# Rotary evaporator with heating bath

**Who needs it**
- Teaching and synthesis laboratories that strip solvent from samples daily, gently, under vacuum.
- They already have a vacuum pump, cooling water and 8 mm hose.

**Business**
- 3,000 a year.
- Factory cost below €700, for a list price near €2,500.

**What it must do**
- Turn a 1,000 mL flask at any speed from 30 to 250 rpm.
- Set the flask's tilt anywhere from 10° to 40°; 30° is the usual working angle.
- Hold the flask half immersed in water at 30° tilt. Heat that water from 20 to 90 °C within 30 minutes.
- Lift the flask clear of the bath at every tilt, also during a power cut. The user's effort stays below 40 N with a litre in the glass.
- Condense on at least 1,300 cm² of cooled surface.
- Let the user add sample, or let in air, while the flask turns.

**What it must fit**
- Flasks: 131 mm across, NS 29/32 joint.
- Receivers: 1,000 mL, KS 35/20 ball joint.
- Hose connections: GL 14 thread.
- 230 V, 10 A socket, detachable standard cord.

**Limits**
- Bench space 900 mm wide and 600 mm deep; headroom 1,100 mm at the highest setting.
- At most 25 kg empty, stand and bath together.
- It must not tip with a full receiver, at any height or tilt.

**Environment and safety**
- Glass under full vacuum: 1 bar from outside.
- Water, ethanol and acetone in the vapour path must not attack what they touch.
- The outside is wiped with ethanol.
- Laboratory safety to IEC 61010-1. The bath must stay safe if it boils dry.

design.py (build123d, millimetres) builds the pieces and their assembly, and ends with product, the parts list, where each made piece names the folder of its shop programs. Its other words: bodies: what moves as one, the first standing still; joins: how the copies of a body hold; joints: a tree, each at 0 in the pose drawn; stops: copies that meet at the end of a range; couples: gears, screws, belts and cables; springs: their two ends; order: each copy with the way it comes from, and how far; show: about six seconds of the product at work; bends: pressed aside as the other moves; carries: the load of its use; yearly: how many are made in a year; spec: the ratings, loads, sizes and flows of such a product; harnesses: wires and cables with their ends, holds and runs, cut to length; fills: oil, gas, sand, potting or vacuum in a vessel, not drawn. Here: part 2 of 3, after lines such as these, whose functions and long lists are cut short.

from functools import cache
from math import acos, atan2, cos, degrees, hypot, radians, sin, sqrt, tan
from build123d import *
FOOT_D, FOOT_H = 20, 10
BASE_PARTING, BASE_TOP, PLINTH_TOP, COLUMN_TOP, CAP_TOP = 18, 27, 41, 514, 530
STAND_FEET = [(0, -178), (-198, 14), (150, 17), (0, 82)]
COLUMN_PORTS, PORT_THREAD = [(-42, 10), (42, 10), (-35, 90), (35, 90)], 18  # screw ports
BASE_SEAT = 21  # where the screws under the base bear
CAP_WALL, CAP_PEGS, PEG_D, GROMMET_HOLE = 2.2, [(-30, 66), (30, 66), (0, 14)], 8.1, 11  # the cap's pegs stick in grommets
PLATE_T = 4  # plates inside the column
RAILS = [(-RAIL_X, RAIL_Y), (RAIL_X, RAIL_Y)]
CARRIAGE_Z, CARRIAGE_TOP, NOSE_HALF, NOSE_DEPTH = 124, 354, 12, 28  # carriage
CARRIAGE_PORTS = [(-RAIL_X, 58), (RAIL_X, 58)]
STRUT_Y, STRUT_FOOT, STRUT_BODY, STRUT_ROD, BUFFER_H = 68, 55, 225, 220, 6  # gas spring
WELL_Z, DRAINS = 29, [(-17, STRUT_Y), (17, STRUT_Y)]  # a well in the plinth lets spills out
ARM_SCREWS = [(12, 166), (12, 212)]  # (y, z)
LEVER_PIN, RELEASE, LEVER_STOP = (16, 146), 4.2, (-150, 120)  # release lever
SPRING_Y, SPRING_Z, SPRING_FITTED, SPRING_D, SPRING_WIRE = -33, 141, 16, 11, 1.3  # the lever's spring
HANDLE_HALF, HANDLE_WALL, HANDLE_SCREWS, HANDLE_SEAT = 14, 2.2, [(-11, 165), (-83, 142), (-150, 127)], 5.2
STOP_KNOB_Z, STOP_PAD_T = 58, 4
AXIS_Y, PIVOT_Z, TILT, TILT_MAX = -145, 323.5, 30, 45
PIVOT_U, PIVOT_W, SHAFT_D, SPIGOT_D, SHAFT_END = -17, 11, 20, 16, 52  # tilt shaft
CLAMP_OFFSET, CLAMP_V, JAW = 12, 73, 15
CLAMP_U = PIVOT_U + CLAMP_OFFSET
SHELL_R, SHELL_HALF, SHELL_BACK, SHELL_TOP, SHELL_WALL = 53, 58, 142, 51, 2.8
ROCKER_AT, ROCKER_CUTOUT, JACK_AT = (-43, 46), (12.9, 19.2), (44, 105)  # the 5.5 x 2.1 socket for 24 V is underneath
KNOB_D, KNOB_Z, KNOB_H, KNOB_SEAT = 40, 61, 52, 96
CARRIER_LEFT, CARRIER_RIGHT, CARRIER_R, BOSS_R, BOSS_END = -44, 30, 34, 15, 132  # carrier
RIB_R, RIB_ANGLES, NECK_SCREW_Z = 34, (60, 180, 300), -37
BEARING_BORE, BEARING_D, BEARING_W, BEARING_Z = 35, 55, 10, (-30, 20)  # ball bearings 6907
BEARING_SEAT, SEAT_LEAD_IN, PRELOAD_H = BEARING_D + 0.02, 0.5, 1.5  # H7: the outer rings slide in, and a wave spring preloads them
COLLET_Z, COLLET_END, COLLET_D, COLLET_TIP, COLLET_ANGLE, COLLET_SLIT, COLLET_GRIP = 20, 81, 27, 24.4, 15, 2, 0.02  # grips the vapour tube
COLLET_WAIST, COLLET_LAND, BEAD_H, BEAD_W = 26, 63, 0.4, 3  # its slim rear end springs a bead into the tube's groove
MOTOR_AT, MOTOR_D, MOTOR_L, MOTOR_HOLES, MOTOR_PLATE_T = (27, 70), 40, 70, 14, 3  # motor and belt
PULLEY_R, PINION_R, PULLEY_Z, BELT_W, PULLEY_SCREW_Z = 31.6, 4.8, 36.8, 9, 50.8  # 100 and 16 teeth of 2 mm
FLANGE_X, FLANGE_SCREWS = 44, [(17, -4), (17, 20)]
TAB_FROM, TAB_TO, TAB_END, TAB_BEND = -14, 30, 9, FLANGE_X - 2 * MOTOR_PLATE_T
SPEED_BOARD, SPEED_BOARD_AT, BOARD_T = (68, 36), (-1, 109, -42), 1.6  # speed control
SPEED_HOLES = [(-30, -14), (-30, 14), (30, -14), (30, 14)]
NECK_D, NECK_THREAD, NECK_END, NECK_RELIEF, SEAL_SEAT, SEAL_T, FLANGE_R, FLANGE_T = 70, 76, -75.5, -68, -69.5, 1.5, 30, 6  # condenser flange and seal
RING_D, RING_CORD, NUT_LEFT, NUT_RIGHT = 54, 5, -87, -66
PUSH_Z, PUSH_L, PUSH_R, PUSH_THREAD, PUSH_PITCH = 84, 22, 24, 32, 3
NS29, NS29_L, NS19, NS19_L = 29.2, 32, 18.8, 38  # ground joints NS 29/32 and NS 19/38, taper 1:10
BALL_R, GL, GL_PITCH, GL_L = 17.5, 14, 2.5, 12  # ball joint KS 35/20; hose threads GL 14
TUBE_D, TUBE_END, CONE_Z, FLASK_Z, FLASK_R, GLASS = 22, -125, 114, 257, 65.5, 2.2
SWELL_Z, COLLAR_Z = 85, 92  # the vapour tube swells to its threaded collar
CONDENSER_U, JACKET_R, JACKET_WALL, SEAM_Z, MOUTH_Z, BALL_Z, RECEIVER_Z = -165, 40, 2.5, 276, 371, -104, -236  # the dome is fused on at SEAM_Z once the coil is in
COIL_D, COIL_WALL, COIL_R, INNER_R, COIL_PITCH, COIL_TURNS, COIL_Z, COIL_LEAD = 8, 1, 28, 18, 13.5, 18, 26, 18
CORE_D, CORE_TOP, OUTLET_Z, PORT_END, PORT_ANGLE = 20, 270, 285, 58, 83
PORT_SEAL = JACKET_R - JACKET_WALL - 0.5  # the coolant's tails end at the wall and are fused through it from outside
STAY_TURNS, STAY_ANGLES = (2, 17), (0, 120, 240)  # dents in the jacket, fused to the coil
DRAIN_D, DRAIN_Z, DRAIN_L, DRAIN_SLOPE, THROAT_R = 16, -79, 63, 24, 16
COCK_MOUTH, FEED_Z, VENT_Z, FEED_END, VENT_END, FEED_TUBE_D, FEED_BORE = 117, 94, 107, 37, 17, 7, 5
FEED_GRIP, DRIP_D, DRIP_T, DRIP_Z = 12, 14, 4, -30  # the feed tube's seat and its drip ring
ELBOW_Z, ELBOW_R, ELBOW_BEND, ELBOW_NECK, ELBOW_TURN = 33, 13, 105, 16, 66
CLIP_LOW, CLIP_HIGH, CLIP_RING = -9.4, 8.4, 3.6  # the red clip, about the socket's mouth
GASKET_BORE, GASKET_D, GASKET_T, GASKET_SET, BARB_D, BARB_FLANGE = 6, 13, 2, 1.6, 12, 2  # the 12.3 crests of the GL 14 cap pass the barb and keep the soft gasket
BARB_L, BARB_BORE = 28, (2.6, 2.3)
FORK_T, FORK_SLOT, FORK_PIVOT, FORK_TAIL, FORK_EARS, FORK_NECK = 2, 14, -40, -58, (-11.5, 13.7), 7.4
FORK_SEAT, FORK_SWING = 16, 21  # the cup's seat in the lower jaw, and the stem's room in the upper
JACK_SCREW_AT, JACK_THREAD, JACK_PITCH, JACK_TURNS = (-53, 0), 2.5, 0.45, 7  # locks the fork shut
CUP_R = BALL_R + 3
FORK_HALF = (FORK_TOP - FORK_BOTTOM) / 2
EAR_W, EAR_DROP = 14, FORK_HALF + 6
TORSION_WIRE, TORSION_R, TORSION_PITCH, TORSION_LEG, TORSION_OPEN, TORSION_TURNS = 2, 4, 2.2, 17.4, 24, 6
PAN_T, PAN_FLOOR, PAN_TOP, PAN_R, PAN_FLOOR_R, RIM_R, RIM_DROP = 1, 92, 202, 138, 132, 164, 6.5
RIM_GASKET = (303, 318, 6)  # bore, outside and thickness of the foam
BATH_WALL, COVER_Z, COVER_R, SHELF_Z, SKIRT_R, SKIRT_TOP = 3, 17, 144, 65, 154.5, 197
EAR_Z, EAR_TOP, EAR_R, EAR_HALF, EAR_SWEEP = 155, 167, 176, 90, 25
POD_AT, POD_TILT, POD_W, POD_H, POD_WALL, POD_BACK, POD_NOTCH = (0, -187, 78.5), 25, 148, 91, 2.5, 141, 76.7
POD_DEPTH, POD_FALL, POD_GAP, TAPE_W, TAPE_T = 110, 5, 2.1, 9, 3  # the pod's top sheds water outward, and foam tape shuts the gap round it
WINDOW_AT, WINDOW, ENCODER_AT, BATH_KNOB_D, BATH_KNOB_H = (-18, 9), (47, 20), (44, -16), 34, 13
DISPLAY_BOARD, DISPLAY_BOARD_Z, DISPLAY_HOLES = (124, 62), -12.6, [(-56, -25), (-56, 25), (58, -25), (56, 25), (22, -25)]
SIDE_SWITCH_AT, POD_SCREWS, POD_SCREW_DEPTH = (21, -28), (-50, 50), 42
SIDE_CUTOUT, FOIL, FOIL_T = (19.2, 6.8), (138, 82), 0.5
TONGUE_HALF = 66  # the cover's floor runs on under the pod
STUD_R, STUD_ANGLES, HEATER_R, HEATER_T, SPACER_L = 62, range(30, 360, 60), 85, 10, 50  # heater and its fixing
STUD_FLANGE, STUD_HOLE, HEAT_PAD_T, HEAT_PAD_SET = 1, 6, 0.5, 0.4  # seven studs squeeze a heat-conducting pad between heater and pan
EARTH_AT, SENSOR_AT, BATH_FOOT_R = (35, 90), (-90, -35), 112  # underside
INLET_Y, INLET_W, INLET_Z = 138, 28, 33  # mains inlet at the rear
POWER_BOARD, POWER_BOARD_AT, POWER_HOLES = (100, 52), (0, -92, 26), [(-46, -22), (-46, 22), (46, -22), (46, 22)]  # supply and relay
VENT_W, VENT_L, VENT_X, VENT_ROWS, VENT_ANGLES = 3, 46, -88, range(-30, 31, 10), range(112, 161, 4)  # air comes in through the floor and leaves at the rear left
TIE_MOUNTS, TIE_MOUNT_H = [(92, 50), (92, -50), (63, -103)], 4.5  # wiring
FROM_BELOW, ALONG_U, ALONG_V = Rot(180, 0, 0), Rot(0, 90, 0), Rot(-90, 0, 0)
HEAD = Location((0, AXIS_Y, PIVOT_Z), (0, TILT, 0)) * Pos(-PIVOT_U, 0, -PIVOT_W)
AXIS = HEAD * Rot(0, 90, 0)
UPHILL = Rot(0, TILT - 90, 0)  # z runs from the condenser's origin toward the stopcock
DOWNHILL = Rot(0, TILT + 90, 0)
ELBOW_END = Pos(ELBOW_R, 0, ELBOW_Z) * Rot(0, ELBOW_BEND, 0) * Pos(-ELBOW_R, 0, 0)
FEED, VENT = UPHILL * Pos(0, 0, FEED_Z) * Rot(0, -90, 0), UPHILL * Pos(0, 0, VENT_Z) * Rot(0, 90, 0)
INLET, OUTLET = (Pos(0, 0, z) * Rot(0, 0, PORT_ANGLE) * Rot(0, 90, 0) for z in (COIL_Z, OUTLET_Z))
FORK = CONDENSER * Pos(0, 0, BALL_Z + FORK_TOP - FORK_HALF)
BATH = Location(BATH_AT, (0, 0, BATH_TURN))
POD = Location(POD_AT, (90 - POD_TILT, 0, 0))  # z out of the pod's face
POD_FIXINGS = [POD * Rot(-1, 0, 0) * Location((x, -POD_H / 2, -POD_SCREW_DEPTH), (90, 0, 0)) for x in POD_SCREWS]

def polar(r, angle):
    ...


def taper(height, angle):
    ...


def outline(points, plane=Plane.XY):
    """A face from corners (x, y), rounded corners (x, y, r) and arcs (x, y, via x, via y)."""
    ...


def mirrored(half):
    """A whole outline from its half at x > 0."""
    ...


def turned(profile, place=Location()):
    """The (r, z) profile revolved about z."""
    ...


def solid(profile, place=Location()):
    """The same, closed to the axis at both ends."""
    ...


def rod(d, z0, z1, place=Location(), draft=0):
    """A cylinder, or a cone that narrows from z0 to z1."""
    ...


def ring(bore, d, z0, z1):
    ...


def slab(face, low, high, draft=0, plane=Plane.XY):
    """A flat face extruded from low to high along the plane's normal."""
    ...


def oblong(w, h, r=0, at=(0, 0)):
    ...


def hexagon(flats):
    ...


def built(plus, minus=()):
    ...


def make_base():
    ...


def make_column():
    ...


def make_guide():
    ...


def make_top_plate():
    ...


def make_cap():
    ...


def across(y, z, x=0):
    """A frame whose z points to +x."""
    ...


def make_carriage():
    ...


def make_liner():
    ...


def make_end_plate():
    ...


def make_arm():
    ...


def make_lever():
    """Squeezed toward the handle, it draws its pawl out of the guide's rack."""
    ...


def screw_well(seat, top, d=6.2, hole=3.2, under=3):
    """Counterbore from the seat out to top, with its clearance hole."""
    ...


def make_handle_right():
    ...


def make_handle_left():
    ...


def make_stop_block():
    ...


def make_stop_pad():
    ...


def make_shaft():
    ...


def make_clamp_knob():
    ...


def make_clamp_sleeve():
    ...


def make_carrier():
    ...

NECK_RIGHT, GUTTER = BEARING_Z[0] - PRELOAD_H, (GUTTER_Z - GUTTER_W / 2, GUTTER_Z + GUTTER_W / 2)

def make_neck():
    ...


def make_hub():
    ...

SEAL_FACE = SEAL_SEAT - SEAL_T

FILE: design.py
MOTOR_ANGLE = degrees(atan2(MOTOR_AT[1], MOTOR_AT[0]))
MOTOR_SCREWS = [(MOTOR_AT[0] + x, MOTOR_AT[1] + y) for x, y in (polar(MOTOR_HOLES, MOTOR_ANGLE + a) for a in (90, -90))]


def motor_plate_face(tab=TAB_BEND):
    """Keeps the right bearing in, carries the motor, and has a foot for the lower shell."""
    with BuildSketch() as face:
        add(outline([(34, TAB_FROM), (tab, TAB_FROM), (tab, TAB_TO), (34, TAB_TO), (34, 42, 4), (47, 56, 8), (47, 88, 14), (6, 90, 14), (-14, 38, 20), (-39, 14, 14), (-39, -14, 14), (-12, -36, 20), (24, -36, 8), (34, -22, 4)]))
        Circle(24, mode=Mode.SUBTRACT)
        with Locations(*[polar(RIB_R - 1, a) for a in RIB_ANGLES]):
            Circle(2.25, mode=Mode.SUBTRACT)
        for place, width in [(MOTOR_AT, 13), *[(p, 3.4) for p in MOTOR_SCREWS]]:  # slots tension the belt
            with Locations(place):
                SlotCenterToCenter(2, width, MOTOR_ANGLE, mode=Mode.SUBTRACT)
    return face.sketch


def bend_section(x, z, r, t, end, way=1):
    """A quarter bend that leaves the underside z at x and runs down to end."""
    c, k = z - r, sqrt(0.5)
    return [(x, z), (x + way * r, c, x + way * r * k, c + r * k), (x + way * r, end), (x + way * (r + t), end), (x + way * (r + t), c), (x, z + t, x + way * (r + t) * k, c + (r + t) * k)]


def make_motor_plate():
    foot = slab(outline(bend_section(TAB_BEND, CARRIER_RIGHT, MOTOR_PLATE_T, MOTOR_PLATE_T, TAB_END)), -TAB_TO, -TAB_FROM, plane=Plane.XZ)
    return built([slab(motor_plate_face(), CARRIER_RIGHT, CARRIER_RIGHT + MOTOR_PLATE_T), foot], [rod(3, TAB_BEND, FLANGE_X + 1, Pos(0, v, u) * ALONG_U) for u, v in FLANGE_SCREWS])


def bare_board(size, holes):
    return built([slab(oblong(*size, 2), 0, BOARD_T)], [rod(3.2, 0, BOARD_T, Pos(p)) for p in holes])


def make_speed_board():
    return bare_board(SPEED_BOARD, SPEED_HOLES)


# ================================================================ Glass: each piece is an outer and an inner (r, z) profile, with arms of the same kind
def on_ball(r, z, angle):
    """A point of a ball about height z; the angle counts from its top."""
    return r * sin(radians(angle)), z + r * cos(radians(angle))


def ball_arc(r, z, start, end):
    return [on_ball(r, z, start), (*on_ball(r, z, end), *on_ball(r, z, (start + end) / 2))]


def meets(r, ball):
    """The angle at which a tube of radius r meets a ball."""
    return 90 - degrees(acos(r / ball))


def tube(d, wall, z0, z1, shut=False):
    """Profiles of a plain tube; shut rounds off its far end."""
    r, s = d / 2, d / 2 - wall
    if shut:
        return [(r, z0), *ball_arc(r, z1, 90, 0.0)], [(s, z0), *ball_arc(s, z1, 90, 0.0)]
    return [(r, z0), (r, z1)], [(s, z0), (s, z1 + 0.5)]


def hose_neck(z0, z1, d=12):
    """A GL 14 neck that ends at z1."""
    return [(d / 2, z0), (d / 2, z1 - GL_L - 3), (GL / 2, z1 - GL_L - 1), (GL / 2, z1)], [(d / 2 - 1.5, z0), (d / 2 - 1.5, z1 - GL_L - 3), (4.3, z1 - GL_L - 1), (4.3, z1 + 0.5)]


def branch(profiles, depth):
    """The same tube, its wall beginning in the wall that it is sealed to."""
    (r, z), *rest = profiles[0]
    return [(r, z + depth), *rest], profiles[1]


def glassware(main, arms=(), dips=()):
    """Arms open into the room; dips stand in it."""
    with BuildPart() as ware:
        for group in ([(Location(), main), *arms], *[[dip] for dip in dips]):
            for place, (outer, _) in group:
                add(solid(outer, place))
            for place, (_, inner) in group:
                add(solid(inner, place), mode=Mode.SUBTRACT)
    return ware.part


def cone(wide, length, z, way, stock=0):
    """Both ends of a ground taper whose wide end lies at z."""
    return [(wide / 2 + stock, z), (wide / 2 - length / 20 + stock, z + way * length)]


def tube_shank(stock=0):
    """The ground and polished length, with a lead-in for the seal and a groove for the collet's bead."""
    r = TUBE_D / 2 + stock
    floor = r - BEAD_H - 0.1
    return [(r - 0.6, TUBE_END), (r, TUBE_END + 2), (r, COLLET_Z - 0.8), (floor, COLLET_Z + 0.1, 2), (floor, COLLET_Z + BEAD_W, 2), (r, COLLET_Z + BEAD_W + 0.9), (r, COLLET_END - 3)]


def vapour_tube(stock=0):
    r, collar = TUBE_D / 2, PUSH_THREAD / 2
    return ([*tube_shank(stock), (r, SWELL_Z, 10), (collar, COLLAR_Z, 2), (collar, CONE_Z - 5), (NS29 / 2 + stock, CONE_Z - 3), *cone(NS29, NS29_L, CONE_Z, 1, stock)],
            [(r - 2.5, TUBE_END - 1), (r - 2.5, SWELL_Z + 1, 10), (12, COLLAR_Z, 4), (12, CONE_Z), (10.6, CONE_Z + NS29_L + 1)])


def make_vapour_tube():
    """Ends in an NS 29/32 cone."""
    return glassware(vapour_tube())


def socket_rim(z, way, wide=NS29):
    """The beaded lip of a ground socket whose mouth lies at z."""
    r = wide / 2
    return [(r + 5.5, z), (r + 6, z + way * 4, r + 6.6, z + way * 1.8), (r + 2.8, z + way * 5.5)]


def flask(stock=0):
    r, end = FLASK_R - GLASS, CONE_Z + NS29_L
    return ([*socket_rim(CONE_Z, 1), (16, end + 2, 8), *ball_arc(FLASK_R, FLASK_Z, 116.5, 0.0)],
            [*cone(NS29 + 0.1, NS29_L + 1, CONE_Z - 1, 1, -stock), (13.2, end + 1), *ball_arc(r, FLASK_Z, 116.5, 0.0)])


def make_flask():
    """1000 mL, with an NS 29/32 socket."""
    return glassware(flask())


def receiver(stock=0):
    r, cup, top = FLASK_R - GLASS, BALL_R - stock, RECEIVER_Z - BALL_Z
    return ([(0, -0.7), (CUP_R + 1.5, -0.7, 1.2), (CUP_R + 1.5, -4, 1.2), *ball_arc(CUP_R, 0, 105, 180 - meets(13, CUP_R)), (13, -30, 3), (22, -36, 6), *ball_arc(FLASK_R, top, meets(22, FLASK_R), 180.0)],
            [(cup, 0.5), *ball_arc(cup, 0, 90, 180 - meets(10, cup)), (10, -31.5, 5), (22 - GLASS, -37.5, 4), *ball_arc(r, top, meets(22 - GLASS, r), 180.0)])


def make_receiver():
    """1000 mL, with a KS 35/20 cup."""
    return glassware(receiver())


COIL_ANGLE, CROSS_R = PORT_ANGLE + COIL_LEAD, 1.5 * COIL_D
CROSS_AT = (COIL_R - CROSS_R, CROSS_R)  # middle of the bend that leads from the outer coil to the inner
CROSS_ANGLE = degrees(atan2(CROSS_AT[1], CROSS_AT[0]) + acos((INNER_R - CROSS_R) / hypot(*CROSS_AT)))
COIL_START, COIL_END = (Rot(0, 0, angle) * Location((r, 0, COIL_Z), (-90, 0, 0)) for r, angle in ((COIL_R, COIL_ANGLE), (INNER_R, COIL_ANGLE + CROSS_ANGLE)))


def condenser_jacket(stock=0):
    r, ball, flange = JACKET_R - JACKET_WALL, BALL_R + stock, SEAL_FACE - CONDENSER_U
    main = ([*ball_arc(ball, BALL_Z, 180 - meets(10, ball), meets(11.5, ball)), (11.5, -68, 8), (JACKET_R, -42, 25), (JACKET_R, SEAM_Z)],
            [(9, BALL_Z - 16), (9, BALL_Z - 12), *ball_arc(14, BALL_Z, 180 - meets(10, 14), meets(9, 14)), (9, -67, 10), (r, -41, 22.5), (r, SEAM_Z + 1)])
    # The bore narrows toward the seal, so that its floor lies level with the drain's mouth.
    neck = ([(RING_D / 2, 12), (RING_D / 2, flange - FLANGE_T, 2), (FLANGE_R, flange - FLANGE_T), (FLANGE_R, flange + stock)],
            [(24, 12), (24, flange - 14, 4), (THROAT_R, flange), (THROAT_R, flange + 1)])
    socket = ([(17, 15), (13, COCK_MOUTH - NS19_L - 3), (12.4, COCK_MOUTH - NS19_L + 2), (12.4, COCK_MOUTH - 4), (13.6, COCK_MOUTH - 3), (13.6, COCK_MOUTH)],
              [(14.8, 15), (10.6, COCK_MOUTH - NS19_L - 3), *cone(NS19 + 0.1, NS19_L + 1, COCK_MOUTH + 1, -1, -stock)[::-1]])
    drain = Location((0, 0, DRAIN_Z), (0, 90 - DRAIN_SLOPE, 0))  # from the stem up into the neck, open at both ends
    arms = [(DOWNHILL, neck), (UPHILL, socket), (FEED, hose_neck(6, FEED_END, 10)), (VENT, tube(7, 2, 6, VENT_END)), (drain, tube(DRAIN_D, 2, 0, DRAIN_L))]
    return main, arms, [(INLET, hose_neck(PORT_SEAL, PORT_END, 10))]


STAYS = [Pos(0, 0, COIL_Z + (turn + a / 360) * COIL_PITCH) * Rot(0, 0, COIL_ANGLE + a) * ALONG_U for turn in STAY_TURNS for a in STAY_ANGLES]


def make_condenser_jacket():
    """KS 35/20 ball below, NS 19/38 socket for the stopcock, GL 14 necks for coolant and feed."""
    main, arms, dips = condenser_jacket()
    tip = COIL_R + COIL_D / 2 - 0.02
    dent = [(0, tip), (2.5, tip, 1), (4.5, JACKET_R - 1)], [(0, tip + 2), (1, tip + 2, 0.8), (2.8, JACKET_R + 0.5)]
    return glassware(main, arms, dips + [(place, dent) for place in STAYS])


def condenser_dome(stock=0):
    r, end = JACKET_R - JACKET_WALL, MOUTH_Z - NS29_L
    main = ([(JACKET_R, SEAM_Z), (JACKET_R, 299, 16), (18.5, 319, 18), (16, end), (NS29 / 2 + 2.8, MOUTH_Z - 5.5), (NS29 / 2 + 6, MOUTH_Z - 4), (NS29 / 2 + 5.5, MOUTH_Z, NS29 / 2 + 6.6, MOUTH_Z - 1.8)],
            [(r, SEAM_Z - 1), (r, 298, 13.5), (16, 318, 20), (13.4, end - 2), *cone(NS29 + 0.1, NS29_L + 1, MOUTH_Z + 1, -1, -stock)[::-1]])
    return main, [], [(OUTLET, hose_neck(PORT_SEAL, PORT_END, 10))]


def make_condenser_dome():
    """NS 29/32 socket on top, GL 14 neck for the coolant."""
    return glassware(*condenser_dome())


def inlet_tail():
    """Leads from the wall to the foot of the outer coil."""
    start = COIL_R - 5
    main = [(0, start), (5, start, 2), (5, PORT_SEAL)], [(0, start + 1.5), (3.5, start + 1.5, 1), (3.5, PORT_SEAL + 0.5)]
    return main, [], [(INLET.inverse() * COIL_START, branch(tube(COIL_D, COIL_WALL, -taper(COIL_R, COIL_LEAD), 0), 2.5))]


def make_inlet_tail():
    return glassware(*inlet_tail())


def outlet_tail():
    """Leads from the top of the core pipe to the wall."""
    outer, inner = tube(CORE_D, 1.5, CORE_TOP, OUTLET_Z + 5.5, True)
    return (outer, [(inner[0][0], CORE_TOP - 1), *inner[1:]]), [(OUTLET, tube(10, 1.5, 2, PORT_SEAL))]


def make_outlet_tail():
    return glassware(*outlet_tail())


def core_pipe():
    """Takes the coolant from the foot of the inner coil up to the outlet."""
    r, lead = CORE_D / 2, taper(INNER_R, 30)
    foot = (COIL_END * Pos(0, 0, lead)).position
    main = [(0, 10), (2, 10, 1.5), (3, 14), (r, 19, 4), (r, CORE_TOP)], [(0, 15), (r - 1.5, 20, 3), (r - 1.5, CORE_TOP + 1)]
    spoke = Plane((0, 0, foot.Z), z_dir=(foot.X, foot.Y, 0)).location
    return main, [(spoke, tube(9, 1.2, 0, hypot(foot.X, foot.Y), True)), (COIL_END * Pos(0, 0, lead) * FROM_BELOW, tube(COIL_D, COIL_WALL, 0, lead))]


def make_core_pipe():
    return glassware(*core_pipe())


def wound(path, d, bore=0):
    """Wire or tube along a level or rising path."""
    with BuildPart() as length:
        with BuildSketch(Plane(path @ 0, x_dir=(0, 0, 1), z_dir=((path % 0).X, (path % 0).Y, 0))):
            Circle(d / 2)
            if bore:
                Circle(bore / 2, mode=Mode.SUBTRACT)
        sweep(path=path, is_frenet=isinstance(path, Helix))
    return length.part


def make_coil():
    """One tube: the outer coil winds up, crosses over, and the inner coil winds down."""
    bore, top = COIL_D - 2 * COIL_WALL, COIL_Z + COIL_TURNS * COIL_PITCH
    with BuildLine(Plane.XY.offset(top)) as over:
        Line((COIL_R, 0), (COIL_R, CROSS_R))
        Line(CenterArc(CROSS_AT, CROSS_R, 0, CROSS_ANGLE) @ 1, polar(INNER_R, CROSS_ANGLE))
    outer, inner = wound(Helix(COIL_PITCH, COIL_PITCH, COIL_R), COIL_D, bore), wound(Helix(COIL_PITCH, COIL_PITCH, INNER_R, lefthand=True), COIL_D, bore)
    lengths = [*[Pos(0, 0, COIL_Z + k * COIL_PITCH) * outer for k in range(COIL_TURNS)], wound(over.wire(), COIL_D, bore),
               *[Pos(0, 0, COIL_Z + k * COIL_PITCH) * Rot(0, 0, CROSS_ANGLE) * inner for k in range(COIL_TURNS)]]
    ends = [lengths[k].faces().filter_by(GeomType.PLANE).sort_by(Axis.Z)[0] for k in (0, COIL_TURNS + 1)]
    walls = [face for length in lengths for face in length.faces() if not face.is_planar]
    return built([Solid(Shell(walls + ends)).rotate(Axis.Z, COIL_ANGLE)])


COCK_TIP, PLUG_D = COCK_MOUTH - NS19_L - 20, NS19 - 0.03  # the plug turns on a film of grease
PLUG_HOLES = [(4, FEED_Z), (3, VENT_Z)]  # on the side of the grip's long arm: down feeds, up lets air in, across shuts both


def stopcock(stock=0):
    """The feed tube is stretched over the parallel spigot on its tip."""
    small, r = COCK_MOUTH - NS19_L, FEED_BORE / 2
    spigot = [(r - 0.2, COCK_TIP), (r + 0.1, COCK_TIP + 1.5), (r + 0.1, COCK_TIP + FEED_GRIP + 2, 2)]
    main = ([*spigot, *cone(PLUG_D, NS19_L, COCK_MOUTH, -1, stock)[::-1], (PLUG_D / 2 + stock, COCK_MOUTH + 2, 2), (4.5, COCK_MOUTH + 7, 3), (4.5, COCK_MOUTH + 17), (0, COCK_MOUTH + 17)],
            [(1.3, COCK_TIP - 1), (1.6, small - 5), (5.5, small + 1), (6.8, COCK_MOUTH, 2), (2.5, COCK_MOUTH + 5), (2.5, COCK_MOUTH + 15), (0, COCK_MOUTH + 15)])
    grip = [(0, -11), (4.7, -11, 3), (4.7, 23, 3), (0, 23)], [(0, -9), (2.7, -9, 1.5), (2.7, 21, 1.5), (0, 21)]
    return main, [(Pos(0, 0, COCK_MOUTH + 17) * Rot(0, -90, 0), grip)]


def make_stopcock():
    return built([glassware(*stopcock())], [rod(d, 0, 12, Pos(0, 0, z) * Rot(0, -90, 0)) for d, z in PLUG_HOLES])


FEED_TUBE_L = COCK_TIP + FEED_GRIP + 165 - CONDENSER_U


def make_feed_tube():
    return ring(FEED_BORE, FEED_TUBE_D, 0, FEED_TUBE_L)


DRIP_BORE = FEED_TUBE_D - 0.3


def make_drip_ring():
    """Throws condensate off the feed tube ahead of the vapour tube; it passes the stopcock's socket."""
    return ring(DRIP_BORE, DRIP_D, 0, DRIP_T)


def elbow(stock=0):
    main = ([*cone(NS29, NS29_L, 0, -1, stock)[::-1], (15.8, 2.5, 1.5), (13.4, 4.5), (13.4, 11.5, 3), (6, 15, 2), (6, ELBOW_Z)], [(10.8, -NS29_L - 1), (12.2, 0, 4), (11, 5, 4), (11, 10, 2.5), (4.5, 13.2, 3), (4.5, ELBOW_Z + 0.5)])
    return main, [(ELBOW_END, hose_neck(0, ELBOW_NECK))]


def make_elbow():
    """From an NS 29/32 cone to a GL 14 neck."""
    with BuildPart() as bend:
        with BuildSketch(Plane.XY.offset(ELBOW_Z)):
            Circle(6)
            Circle(4.5, mode=Mode.SUBTRACT)
        revolve(axis=Axis((ELBOW_R, 0, ELBOW_Z), (0, 1, 0)), revolution_arc=ELBOW_BEND)
    return built([glassware(*elbow()), bend.part])


CLIP_MID = (CLIP_LOW + CLIP_HIGH) / 2


def joint_clip_window(way):
    return slab(oblong(47, CLIP_HIGH - CLIP_LOW - 2 * CLIP_RING - 0.4, 2, (0, CLIP_MID)), 0, way * 45, -0.7, Plane.XZ)


def make_joint_clip():
    """Two open rings that snap over the socket and the cone."""
    plan = [(-28, -20.5, 1.5), (-17, -20, 4), (-8, -22.5, 12), (9, -22.5, 12), (20, -11, 6), (27, -9, 2)]
    with BuildPart() as clip:
        for end, r in ((CLIP_LOW, 17.4), (CLIP_HIGH, 13.5)):
            with BuildPart() as half:
                with BuildSketch(Plane.XY.offset(CLIP_MID)):
                    add(outline(plan + [(x, -y, k) for x, y, k in plan[::-1]]))
                    add(outline([(0, 0.8 - r), (0, r - 0.8), (-9, r - 0.8), (-29, 17.2), (-29, -17.2), (-9, 0.8 - r)]), mode=Mode.SUBTRACT)
                    Circle(r, mode=Mode.SUBTRACT)
                extrude(amount=end - CLIP_MID)
                draft(half.faces().sort_by(Axis.Z)[1:-1], Plane((0, 0, CLIP_MID), z_dir=(0, 0, end)), 0.8)
        add(slab(oblong(55.2, CLIP_HIGH - CLIP_LOW, 5, (-0.5, CLIP_MID)), -30, 30, plane=Plane.XZ), mode=Mode.INTERSECT)
        for way in (1, -1):
            add(joint_clip_window(way), mode=Mode.SUBTRACT)
    return clip.part


CAP_INSIDE = GASKET_SET + BARB_FLANGE


def make_hose_cap():
    """GL 14, open for the barb."""
    with BuildPart() as cap:
        add(turned([(GL / 2, GL_PITCH - GL_L), (GL / 2 + 0.3, GL_PITCH - GL_L), (GL / 2 + 0.35, -GL_L), (9.9, -GL_L), (9.6, CAP_INSIDE + 2.4, 1.2), (4.8, CAP_INSIDE + 2.4), (4.8, CAP_INSIDE), (GL / 2, CAP_INSIDE)]))
        for k in range(20):
            add(rod(2, -GL_L, CAP_INSIDE + 1, Pos(polar(9.8, 18 * k)), 1))
    return cap.part


def make_barb():
    """For hose of 8 mm bore."""
    crests = [p for z in (9, 13.7, 18.4, 23.1) for p in ((3.8, z), (4.6, z + 0.3), (4.6, z + 0.8))]
    return turned([(BARB_BORE[0], 0), (BARB_D / 2, 0), (BARB_D / 2, BARB_FLANGE), (4.4, BARB_FLANGE), (4.4, 6), *crests, (3.6, BARB_L), (BARB_BORE[1], BARB_L)])


def make_gasket():
    return ring(GASKET_BORE, GASKET_D, 0, GASKET_T)


def fork_jaw_face(seat, ears=(FORK_EARS[0] + 2 * FORK_T, FORK_EARS[1] - 2 * FORK_T)):
    """A jaw's flat, with or without a seat, and with its ears as far out as given."""
    front, rear, mouth = FORK_PIVOT + EAR_W / 2, FORK_PIVOT - EAR_W / 2, sqrt(FORK_SEAT**2 - FORK_SLOT**2)
    side = lambda s, y: [(24, s * FORK_SLOT, 1), (24, s * 19, 2), (0, s * 23, 20), (-21, s * 17, 12), (front + 3, s * FORK_NECK, 1), (front, s * FORK_NECK), (front, y),
                         (rear, y), (rear, s * FORK_NECK), (rear - 2, s * FORK_NECK), (rear - 2, s * 10.5, 1), (FORK_TAIL, s * 10.5, 4)]
    keyhole = [(mouth, -FORK_SLOT), (mouth, FORK_SLOT, -FORK_SEAT, 0)]
    slot = [(-3, -FORK_SLOT, 4), (10 - FORK_SWING, -12), (10 - FORK_SWING, 12, -FORK_SWING, 0), (-3, FORK_SLOT, 4)]
    return outline([*(keyhole if seat else slot), *side(1, ears[1]), *side(-1, ears[0])[::-1]])


def bent_jaw(seat):
    """The ears stand off centre, so that those of both jaws nest."""
    with BuildPart() as jaw:
        add(slab(fork_jaw_face(seat), FORK_HALF, FORK_HALF + FORK_T))
        for y, way in zip(FORK_EARS, (-1, 1)):
            add(slab(outline(bend_section(y - way * 2 * FORK_T, FORK_HALF, FORK_T, FORK_T, FORK_HALF - EAR_DROP, way)), FORK_PIVOT - EAR_W / 2, FORK_PIVOT + EAR_W / 2, plane=Plane.YZ))
        fillet(jaw.edges().group_by(Axis.Z)[0].filter_by(Axis.Y), 5)
        add(rod(4.2, -15, 15, Pos(FORK_PIVOT, 0, 0) * ALONG_V), mode=Mode.SUBTRACT)
    return jaw.part


def make_fork_jaw():
    """Rides on the ball; its long slot lets fork and receiver swing plumb at any tilt."""
    return bent_jaw(False)


def make_seat_jaw():
    """The cup sinks into its round seat, so the fork comes off only when it is opened."""
    return built([bent_jaw(True)], [rod(JACK_THREAD, FORK_HALF, FORK_HALF + FORK_T, Pos(JACK_SCREW_AT))])


WHEEL_Z = FORK_HALF - 4.5
JACK_PROFILE = [(1.6, -FORK_HALF), (2, 0.4 - FORK_HALF), (2, WHEEL_Z - 2.5), (5, WHEEL_Z - 2.5), (5, WHEEL_Z), (JACK_THREAD / 2, WHEEL_Z), (JACK_THREAD / 2, FORK_HALF + FORK_T - 0.3), (0.95, FORK_HALF + FORK_T)]


def make_fork_screw():
    """Threaded into one tail and run up against the other by its knurled wheel."""
    return solid(JACK_PROFILE)


TORSION_SWEEP = TORSION_TURNS * 360 + 180 - 2 * TORSION_OPEN
TORSION_H = TORSION_PITCH * TORSION_SWEEP / 360
TORSION_FOOT = Rot(0, 0, TORSION_OPEN - 90) * Location((TORSION_R, 0, -TORSION_H / 2), (90, 0, 0))  # z runs out along the first leg


def make_torsion_spring():
    """Its axis is z; the legs point to -x."""
    with BuildPart() as spring:
        add(wound(Helix(TORSION_PITCH, TORSION_H, TORSION_R, (0, 0, -TORSION_H / 2)), TORSION_WIRE).rotate(Axis.Z, TORSION_OPEN - 90))
        for turn in (Rot(), FROM_BELOW):
            add(rod(TORSION_WIRE, 0, TORSION_LEG, turn * TORSION_FOOT))
    return spring.part


# ================================================================ Bath
def pan_profile(under):
    """The wetted face, or the face one sheet under it."""
    t = PAN_T * under
    return [(0, PAN_FLOOR + PAN_T - t), (PAN_FLOOR_R + t, PAN_FLOOR + PAN_T - t, 25 + t), (PAN_R + t, PAN_TOP - t, 8 - t), (RIM_R - t, PAN_TOP - t, 4.5 - t), (RIM_R + 0.3 - t, PAN_TOP - RIM_DROP)]


def make_pan():
    return turned(pan_profile(0) + pan_profile(1)[::-1])


def make_rim_gasket():
    return ring(*RIM_GASKET[:2], 0, RIM_GASKET[2])


SKIRT_WIDEST = SKIRT_R + taper(EAR_Z - SHELF_Z, 1.2)


def jacket_room(inset=BATH_WALL):
    r = SKIRT_R - inset
    return solid([(r, SHELF_Z + inset, 5 - inset), (r + taper(SKIRT_TOP + 1 - SHELF_Z, 0.9), SKIRT_TOP + 1)])


def ear_plan(inset):
    r = EAR_R - inset
    with BuildSketch() as plan:
        add(outline([(125, inset - EAR_HALF), polar(r, -EAR_SWEEP), (*polar(r, EAR_SWEEP), r, 0), (125, EAR_HALF - inset)]))
        fillet(plan.vertices().group_by(Axis.X)[-1], 25 - inset)
    return plan.sketch


def jacket_ears(inset=0):
    """Both carrying handles, hollow from below."""
    with BuildPart() as ears:
        for z, draft in ((EAR_Z - (inset > 0), 0), (EAR_TOP - inset, 0.6)):
            with BuildSketch(Plane.XY.offset(z)):
                add(ear_plan(inset + draft))
        loft(ruled=True)
        fillet(ears.edges().group_by(Axis.Z)[-1].filter_by(lambda e: e.center().X > 130), 3.5 - inset)
        mirror(about=Plane.YZ)
    return ears.part


POD_ROOF = Location((POD * Pos(0, POD_H / 2, 0)).position, (POD_FALL, 0, 0))  # y runs up the pod's top from its front edge


def jacket_notch():
    return slab(outline(mirrored([(POD_NOTCH + 0.8, -68), (POD_NOTCH, POD_GAP, 8)])), -70, 2, plane=Plane.XZ).moved(POD_ROOF)


def make_jacket():
    outside = solid([(SKIRT_R, SHELF_Z, 4), (SKIRT_WIDEST, EAR_Z), (SKIRT_WIDEST - 0.4, SKIRT_TOP)])
    with BuildPart() as jacket:
        add(outside)
        add(built([jacket_ears()], [built([jacket_ears(2.8)], [outside])]))
        add(jacket_room(), mode=Mode.SUBTRACT)
        add(rod(2 * (COVER_R - 7), SHELF_Z - 1, SHELF_Z + 4), mode=Mode.SUBTRACT)
        add(turned([(COVER_R + 0.3, SHELF_Z), (COVER_R + 0.4, SHELF_Z - 2), (COVER_R + 2.1, SHELF_Z - 2), (COVER_R + 2.2, SHELF_Z)]))  # centres the cover
        add(jacket_notch(), mode=Mode.SUBTRACT)
    return jacket.part


HEATER_Z = PAN_FLOOR - HEAT_PAD_SET
SPACER_Z = HEATER_Z - HEATER_T - SPACER_L
HEATER_STUDS = [*[polar(STUD_R, a) for a in STUD_ANGLES], (0, 0)]
STUDS, NUT_STUDS = HEATER_STUDS[1::2], HEATER_STUDS[::2]  # three carry the cover on spacers
BATH_FEET = [polar(BATH_FOOT_R, 45 + 90 * k) for k in range(4)]


def make_thermal_pad():
    return built([rod(2 * HEATER_R, 0, HEAT_PAD_T)], [rod(STUD_HOLE, 0, HEAT_PAD_T, Pos(p)) for p in HEATER_STUDS])


def cover_body(inset):
    with BuildPart() as body:
        add(solid([(COVER_R - taper(SHELF_Z - COVER_Z, 1.5) - inset, COVER_Z + inset, 5 - inset), (COVER_R - inset, SHELF_Z + (inset > 0))]))
        split(bisect_by=Plane((0, INLET_Y - inset, SHELF_Z), z_dir=(0, cos(radians(1)), -sin(radians(1)))), keep=Keep.BOTTOM)
    return body.part


def ramp(depth, above):
    """(y, z) of a point that lies so deep behind the pod's face and so far above the inside of its lower wall."""
    p = (POD * Pos(0, POD_WALL - POD_H / 2 - taper(depth, 1) + above, -depth)).position
    return p.Y, p.Z


def cover_notches():
    floor = COVER_Z + BATH_WALL
    front = slab(outline(mirrored([(POD_NOTCH - 0.5, floor), (POD_NOTCH + 0.5, SHELF_Z + 1)])), 100, 150, plane=Plane.XZ)
    return [front, slab(outline(mirrored([(INLET_W / 2, INLET_Z), (INLET_W / 2 + 0.4, SHELF_Z + 1)])), -150, -120, plane=Plane.XZ)]


def cover_vents():
    slot = slab(outline(mirrored([(VENT_W / 2, SHELF_Z - 18), (VENT_W / 2 + 0.4, SHELF_Z + 1)])), COVER_R - 8, COVER_R + 1, plane=Plane.YZ)
    return [*[slot.rotate(Axis.Z, a) for a in VENT_ANGLES], *[slab(oblong(VENT_L, VENT_W, 1, (VENT_X, y)), COVER_Z, COVER_Z + BATH_WALL + 1, -3) for y in VENT_ROWS]]


def cover_wells():
    return [screw_well(BATH_WALL - SPACER_Z, 1 - COVER_Z, 9, 4.5).moved(Pos(p) * FROM_BELOW) for p in STUDS]


def foot_pockets():
    return [rod(20, COVER_Z + BATH_WALL + 1, FOOT_H + BATH_WALL, Pos(p), 10) for p in BATH_FEET]


def tongue_side():
    """The floor runs on under the pod and rises along its lower wall."""
    floor, (y, z), tip, slope = COVER_Z + BATH_WALL, ramp(52, 0), ramp(34, 0), taper(1, POD_TILT + 1)
    return [(-110, COVER_Z), (y + (z - COVER_Z) / slope, COVER_Z), tip, (tip[0] + 0.1, tip[1] + 3.3), (y + (z + 3.3 - floor) / slope, floor), (-110, floor)]


def cover_moulding():
    floor = COVER_Z + BATH_WALL
    board = [(POWER_BOARD_AT[0] + x, POWER_BOARD_AT[1] + y) for x, y in POWER_HOLES]
    with BuildPart() as cover:
        add(cover_body(0))
        for p in BATH_FEET:
            add(rod(26, COVER_Z + 1, FOOT_H, Pos(p), 10))
        add(cover_body(BATH_WALL), mode=Mode.SUBTRACT)
        for cut in (*cover_notches(), *cover_vents(), *foot_pockets()):
            add(cut, mode=Mode.SUBTRACT)
        add(slab(outline(tongue_side()), -TONGUE_HALF, TONGUE_HALF, plane=Plane.YZ))
        for place in POD_FIXINGS:
            add(rod(11, -POD_WALL - 1.5, -POD_WALL - 6.5, place, 28))
        for p in STUDS:
            add(rod(15, floor - 1, SPACER_Z, Pos(p), 1))
        for p in board:
            add(rod(6.4, floor - 1, POWER_BOARD_AT[2], Pos(p), 1))
        for cut in (*cover_wells(), *[rod(2.4, POWER_BOARD_AT[2], COVER_Z + 2, Pos(p), 0.5) for p in board]):
            add(cut, mode=Mode.SUBTRACT)
    return cover.part


def make_cover():
    return built([cover_moulding()], [rod(2.3, 0, -12, place) for place in POD_FIXINGS])


@cache
def pod_body(inset):
    """In the pod's own frame, before it is trimmed to the bath."""
    with BuildPart() as body:
        for depth in (inset, POD_DEPTH):
            low, high = inset - POD_H / 2 - taper(depth, 1), POD_H / 2 - inset * 1.15 + taper(depth, POD_TILT + POD_FALL)
            with BuildSketch(Plane.XY.offset(-depth)), Locations((0, (low + high) / 2)):
                RectangleRounded(POD_W - 2 * inset + 2 * taper(depth, 1.2), high - low, 6.5 - inset)
        loft(ruled=True)
        fillet(body.edges().group_by(Axis.Z)[-1], 3.2 - inset)
    return body.part


def pod_trim():
    """The bath's drum and the room under its floor."""
    return built([rod(2 * POD_BACK, -60, 250), rod(2 * COVER_R - 2, -60, COVER_Z + BATH_WALL + 0.2), slab(oblong(400, 400, at=(0, -100)), -60, COVER_Z)]).moved(POD.inverse())


SIDE_SWITCH = Location((POD_W / 2 + taper(-SIDE_SWITCH_AT[1], 1.2), *SIDE_SWITCH_AT), (0, 90 - 1.2, 0))


def side_window():
    return slab(oblong(*SIDE_CUTOUT, at=SIDE_SWITCH_AT), POD_W / 2 - POD_WALL - 1, POD_W, plane=Plane.YZ)


def pod_moulding():
    with BuildPart() as pod:
        add(pod_body(0))
        add(pod_body(POD_WALL), mode=Mode.SUBTRACT)
        for p in DISPLAY_HOLES:
            add(rod(6.4, 0.5 - POD_WALL, DISPLAY_BOARD_Z + BOARD_T, Pos(p), 1))
        for cut in (pod_trim(), side_window(), slab(oblong(FOIL[0] + 0.6, FOIL[1] + 0.6, 3), -FOIL_T, 1), slab(oblong(WINDOW[0] + 2.6, WINDOW[1] + 2.6, 0.5, WINDOW_AT), -4, 1),
                    *[rod(2.4, DISPLAY_BOARD_Z + BOARD_T, -POD_WALL, Pos(p), 0.5) for p in DISPLAY_HOLES]):
            add(cut, mode=Mode.SUBTRACT)
    return pod.part


def make_pod():
    screws = [solid([(1.6, -POD_WALL - 1), (1.6, -1.2), (3.8, 1)], POD.inverse() * place) for place in POD_FIXINGS]
    return built([pod_moulding()], [rod(8, -4, 1, Pos(ENCODER_AT)), *screws])


def pod_foil_face():
    with BuildSketch() as face:
        RectangleRounded(*FOIL, 3)
        add(oblong(*WINDOW, 1, WINDOW_AT), mode=Mode.SUBTRACT)
        with Locations(ENCODER_AT):
            Circle(4, mode=Mode.SUBTRACT)
    return face.sketch


def make_pod_foil():
    return slab(pod_foil_face(), 0, FOIL_T)


def make_display_board():
    lugs = [rod(2.6, 0, BOARD_T, Pos(ENCODER_AT) * Pos(0, y)) for y in (-5.6, 5.6)]
    return built([bare_board(DISPLAY_BOARD, DISPLAY_HOLES)], lugs)


def make_power_board():
    return bare_board(POWER_BOARD, POWER_HOLES)


# ================================================================ Bought parts
def screw(d, length, head_d, head_h):
    return solid([(d / 2, -length), (d / 2, 0), (head_d / 2, 0), (head_d / 2, head_h)])


def tapping_screw(d, length):
    head_d, head_h = {2.9: (5.5, 2.4), 3.5: (6.6, 2.9)}[d]
    return solid([(0.1 * d, -length), (d / 2, 0.8 * d - length), (d / 2, 0), (head_d / 2, 0), (head_d / 2, head_h * 0.6), (head_d / 3, head_h)])


def nut(d, flats, height):
    return built([slab(hexagon(flats), 0, height)], [rod(d, 0, height)])


def weld_stud(length):
    return solid([(2, -length), (2, -STUD_FLANGE), (2.75, -STUD_FLANGE), (2.75, 0.03)])


def coiled_ring(bore, cord):
    """The envelope of a coil spring whose ends are joined."""
    with BuildPart() as part:
        Torus((bore + cord) / 2, cord / 2)
    return part.part


def foot(d, height):
    return solid([(0.42 * d, -height), (d / 2, 0)])


def grommet():
    r, top = GROMMET_HOLE / 2, PLATE_T + 1.5
    return turned([(3.75, -1.5), (r + 1.5, -1.5), (r + 1.5, 0), (r, 0), (r, PLATE_T), (r + 1.5, PLATE_T), (r + 1.5, top), (3.75, top)])


def star_knob():
    with BuildSketch() as star:
        Circle(12.5)
        with PolarLocations(16.5, 6):
            Circle(6, mode=Mode.SUBTRACT)
        fillet(star.vertices(), 2)
    with BuildPart() as knob:
        add(slab(star.sketch, 8, 19))
        fillet(knob.edges().group_by(Axis.Z)[-1], 1.5)
        add(solid([(3, -18), (3, 0), (7, 0), (7, 9)]))
    return knob.part


def pulley(r, bore, hub_r, screw_d):
    z, end = PULLEY_Z, PULLEY_SCREW_Z + screw_d - 0.4
    body = turned([(bore / 2, z), (r + 2, z), (r + 2, z + 0.8), (r, z + 0.8), (r, z + BELT_W + 1.6), (r + 2, z + BELT_W + 1.6), (r + 2, z + BELT_W + 2.4), (hub_r, z + BELT_W + 2.4), (hub_r, end), (bore / 2, end)])
    return built([body], [rod(screw_d, 0, hub_r + 1, Pos(0, 0, PULLEY_SCREW_Z) * ALONG_U)])


def belt():
    def loop(more):
        lean, big, small = degrees(acos((PULLEY_R - PINION_R) / hypot(*MOTOR_AT))), PULLEY_R + more, PINION_R + more
        far = lambda a: tuple(c + p for c, p in zip(MOTOR_AT, polar(small, MOTOR_ANGLE + a)))
        return outline([polar(big, MOTOR_ANGLE + lean), (*polar(big, MOTOR_ANGLE - lean), *polar(big, MOTOR_ANGLE + 180)), far(-lean), (*far(lean), *far(0))])
    return built([slab(loop(1.4), 0, BELT_W)], [slab(loop(0), 0, BELT_W)])


def motor():
    return built([rod(MOTOR_D, -MOTOR_L, 0), rod(12, 0, 2)], [rod(5, -20, 2), *[rod(3, -6, 0, Pos(polar(MOTOR_HOLES, MOTOR_ANGLE + a))) for a in (90, -90)]])


def switch_barbs(cutout, wall, plane):
    return slab(outline(mirrored([(cutout / 2 + 0.5, -wall - 0.1), (cutout / 2 - 0.2, -7)])), -2, 2, plane=plane)

def rocker():
    lever = slab(outline([(-8.3, 2), (8.3, 2), (8.3, 3), (-8.3, 5)]), -5, 5, plane=Plane.XZ)
    tabs = [slab(oblong(0.8, 4.8, at=(x, 0)), -17, -11) for x in (-3.5, 3.5)]
    return built([slab(oblong(21, 15), 0, 2), slab(oblong(19, 12.7), -11, 0), lever, switch_barbs(ROCKER_CUTOUT[1], SHELL_WALL, Plane.XZ), *tabs])


def slim_rocker():
    barbs = switch_barbs(SIDE_CUTOUT[0], POD_WALL, Plane.YZ)
    return built([slab(oblong(9.5, 21, 1.5), 0, 1), slab(oblong(5, 16, 1), 1, 2.2), slab(oblong(SIDE_CUTOUT[1] - 0.2, SIDE_CUTOUT[0] - 0.2), -13, 0), barbs, *[slab(oblong(4.8, 0.8, at=(0, y)), -20, -13) for y in (-4, 4)]])


def potentiometer():
    return built([rod(16, -9, 0), rod(7, 0, 6.5), *[slab(oblong(2, 5, at=(x, 9)), -5, -4.5) for x in (-4, 0, 4)]], [rod(6, -2, 7)])


def knob_shaft(z0, knurl, z1):
    return built([rod(6, z0, knurl), slab(outline([polar(2.7 if k % 2 else 3, 10 * k) for k in range(36)]), knurl, z1)])


def display():
    """Three digits of 14 mm; the panel is stuck over its rim."""
    top = -FOIL_T - DISPLAY_BOARD_Z - BOARD_T
    bars = [(7, 1.3, 0, y) for y in (-6.5, 0, 6.5)] + [(1.3, 5, x, y) for x in (-3.8, 3.8) for y in (-3.25, 3.25)]
    return built([slab(oblong(WINDOW[0] + 2, WINDOW[1] + 2), 0, top)], [slab(oblong(w, h, at=(x + 13 * k, y)), top - 0.4, top) for k in (-1, 0, 1) for w, h, x, y in bars])


HEATER_TABS = [(x, -20, HEATER_Z - HEATER_T - 8) for x in (14, 36)]


def heater():
    terminals = [b for x, y, z in HEATER_TABS for b in (rod(9, z - HEATER_Z + 0.4, -HEATER_T, Pos(x, y + 8)), slab(oblong(6.3, 12, at=(x, y + 5)), z - HEATER_Z - 0.4, z - HEATER_Z + 0.4))]
    holes = [screw_well(-STUD_FLANGE, 0, STUD_HOLE, 4.5, HEATER_T).moved(Pos(p)) for p in HEATER_STUDS]
    return built([rod(2 * HEATER_R, -HEATER_T, 0), *terminals, rod(18, -HEATER_T - 9, -HEATER_T, Pos(0, 25))], holes)


def pod_seal():
    """Stuck over the pod's top and sides, under the edge of the jacket's notch."""
    with BuildPart() as tape:
        add(ring(2 * (SKIRT_R - TAPE_W), 2 * SKIRT_R, SHELF_Z, EAR_Z))
        add(pod_body(-TAPE_T).moved(POD), mode=Mode.INTERSECT)
        add(pod_body(0).moved(POD), mode=Mode.SUBTRACT)
    return tape.part


INLET_H = SHELF_Z - INLET_Z
MAINS = Pos(0, INLET_Y, SHELF_Z) * Rot(-91, 0, 0) * Rot(0, 0, 180) * Pos(0, -INLET_H / 2, 0)


def mains_inlet():
    """IEC 60320 C14; its fuse drawer lies on top, so that the plug clears the jacket. z points out of the bath."""
    body = [slab(oblong(INLET_W + 4, INLET_H - 2.5, 2, (0, -1.25)), 0, 2), slab(oblong(INLET_W, INLET_H), -19, 0), slab(oblong(INLET_W + 3, INLET_H - 8), -BATH_WALL - 2, -BATH_WALL)]
    tabs = [slab(oblong(0.8, 4.8, at=p), -27, -19) for p in ((-8, 0), (8, 0), (0, 7))]
    mouth = slab(outline(mirrored([(7, -12), (12, -6), (12, 4)])), -15, 2)
    return built([built(body + tabs, [mouth]), *[slab(oblong(2, 4, at=p), -15, -3) for p in ((-7, -2), (7, -2), (0, -6))]])


def tie_mount():
    return built([slab(oblong(19, 19, 2), 0, 1.5), slab(oblong(5, 9), 1.5, TIE_MOUNT_H)], [slab(oblong(6, 5), 1.5, TIE_MOUNT_H - 1.2)])


SENSOR = Location((*SENSOR_AT, PAN_FLOOR), (0, 0, -90))


def sensor():
    return built([rod(9, -STUD_FLANGE - 1, 0), slab(oblong(13, 4, 1, (9.5, 0)), -4, 0)], [rod(5.6, -5, 0), rod(9, -5, -STUD_FLANGE - 1)])


if __name__ == "__main__":
    sideways = Location(Plane.YZ)
    stop_knob = Location((0, -STOP_PAD_T, STOP_KNOB_Z), (90, 0, 0))
    knob = HEAD * Pos(CLAMP_U, CLAMP_V, 0)
    motor_at = AXIS * Pos(*MOTOR_AT, 0)
    pod = BATH * POD
    display_top = pod * Pos(0, 0, DISPLAY_BOARD_Z + BOARD_T)
    fork_pin = FORK * Pos(FORK_PIVOT, 0, 0) * ALONG_V
    m6, m5, foot_screw, m3 = screw(6, 35, 10, 6), screw(5, 16, 9.5, 3.7), screw(3, 6, 5.6, 2.4), screw(3, 8, 5.6, 2.4)
    top_screw, plate_screw, handle_screw, shell_screw, board_screw = screw(6, 16, 10, 6), screw(4, 10, 8, 3.1), tapping_screw(2.9, 16), tapping_screw(3.5, 16), tapping_screw(2.9, 8)
    arm_screw, rubber_foot, buffer, liner, end_plate = solid([(2.5, -16), (2.5, -3.1), (5.6, 0)]), foot(FOOT_D, FOOT_H), foot(10, BUFFER_H), make_liner(), make_end_plate()
    outer_ring, inner_ring = ring(42, BEARING_D, 0, BEARING_W), ring(BEARING_BORE, 42, 0, BEARING_W)
    hose_cap, barb, gasket, neck_screw = make_hose_cap(), make_barb(), make_gasket(), rod(5, -12, 0)
    pod_screw = solid([(0.4, -9.5), (1.45, -7.5), (1.45, -1.35), (2.75, -0.05)])
    heater_stud, short_stud, spacer, m4_nut = weld_stud(20), weld_stud(10), nut(4, 7, SPACER_L), built([nut(4, 7, 3.2), ring(4, 6.4, 3.2, 5)])
    assembly = Compound(children=[
        Location() * make_base(),  # Base-1
        *[Pos(*p, FOOT_H) * rubber_foot for p in STAND_FEET],  # Foot
        Location() * make_column(),  # Column-1
        Location() * make_guide(),  # Guide-1
        *[Pos(*p, BASE_SEAT) * FROM_BELOW * m6 for p in RAILS + COLUMN_PORTS],  # Stand screw
        Pos(0, 0, COLUMN_TOP) * make_top_plate(),  # Top plate-1
        *[Pos(*p, COLUMN_TOP + PLATE_T) * top_screw for p in RAILS + COLUMN_PORTS],  # Top screw
        *[Pos(*p, COLUMN_TOP) * grommet() for p in CAP_PEGS],  # Cap grommet
        Pos(0, 0, COLUMN_TOP) * make_cap(),  # Column cap-1
        Location() * make_carriage(),  # Carriage-1
        *[Pos(x, y, CARRIAGE_Z) * Rot(0, 0, 180 * (x < 0)) * liner for x, y in RAILS],  # Liner
        *[Pos(0, 0, z) * end_plate for z in (CARRIAGE_Z - PLATE_T, CARRIAGE_TOP)],  # End plate
        *[Pos(*p, z) * turn * m5 for z, turn in ((CARRIAGE_Z - PLATE_T, FROM_BELOW), (CARRIAGE_TOP + PLATE_T, Rot())) for p in CARRIAGE_PORTS],  # End plate screw
        *[Pos(x, 60, CARRIAGE_TOP + PLATE_T) * FROM_BELOW * buffer for x in (-13, 13)],  # Buffer
        Pos(0, STRUT_Y, WELL_Z) * built([slab(hexagon(10), 0, STRUT_FOOT), rod(6, -10, 0)], [rod(6, STRUT_FOOT - 12, STRUT_FOOT)]),  # Gas spring foot-1
        Pos(0, STRUT_Y, WELL_Z + STRUT_FOOT) * rod(6, -10, STRUT_ROD),  # Gas spring rod-1
        Pos(0, STRUT_Y, CARRIAGE_TOP) * built([rod(15, -STRUT_BODY, 0), rod(6, 0, 9)], [rod(6, -STRUT_BODY, -5)]),  # Gas spring cylinder-1
        Pos(0, STRUT_Y, CARRIAGE_TOP + PLATE_T) * nut(6, 10, 3.2),  # Gas spring nut-1
        Location() * make_arm(),  # Handle arm-1
        *[across(*p, NOSE_HALF) * arm_screw for p in ARM_SCREWS],  # Arm screw
        Location() * make_lever(),  # Release lever-1
        across(*LEVER_PIN, -NOSE_HALF) * ring(3.6, 6.04, 0, 2 * NOSE_HALF),  # Lever pin-1
        Pos(0, SPRING_Y, SPRING_Z) * ring(SPRING_D - 2 * SPRING_WIRE, SPRING_D, 0, SPRING_FITTED),  # Lever spring-1
        sideways * make_handle_right(),  # Right handle shell-1
        sideways * make_handle_left(),  # Left handle shell-1
        *[across(*p, HANDLE_SEAT) * handle_screw for p in HANDLE_SCREWS],  # Handle screw
        Location() * make_stop_block(),  # Stop block-1
        stop_knob * Pos(0, 0, -STOP_PAD_T) * make_stop_pad(),  # Stop pad-1
        stop_knob * star_knob(),  # Stop knob-1
        Location((0, 0, PIVOT_Z), (90, 0, 0)) * make_shaft(),  # Tilt shaft-1
        Pos(0, NOSE_DEPTH / 2, CARRIAGE_TOP) * m6,  # Shaft screw-1
        AXIS * make_carrier(),  # Carrier-1
        knob * Pos(0, 0, KNOB_Z) * make_clamp_knob(),  # Clamp knob-1
        knob * Pos(0, 0, PIVOT_W + JAW) * make_clamp_sleeve(),  # Clamp sleeve-1
        knob * Pos(0, 0, KNOB_SEAT) * built([slab(hexagon(13), 0, 5.3), rod(8, -100, 0)]),  # Clamp screw-1
        *[AXIS * Pos(0, 0, z) * outer_ring for z in BEARING_Z],  # Bearing outer ring
        *[AXIS * Pos(0, 0, z) * inner_ring for z in BEARING_Z],  # Bearing inner ring
        AXIS * make_hub(),  # Hub-1
        AXIS * Pos(0, 0, NECK_RIGHT) * ring(48, 54.5, 0, PRELOAD_H),  # Bearing wave washer-1
        AXIS * make_neck(),  # Neck-1
        *[AXIS * Rot(0, 0, a) * Pos(38.5, 0, NECK_SCREW_Z) * ALONG_U * neck_screw for a in RIB_ANGLES],  # Neck screw
        AXIS * make_motor_plate(),  # Motor plate-1
        *[AXIS * Pos(*polar(RIB_R - 1, a), CARRIER_RIGHT + MOTOR_PLATE_T) * plate_screw for a in RIB_ANGLES],  # Plate screw
        motor_at * Pos(0, 0, CARRIER_RIGHT) * motor(),  # Motor-1
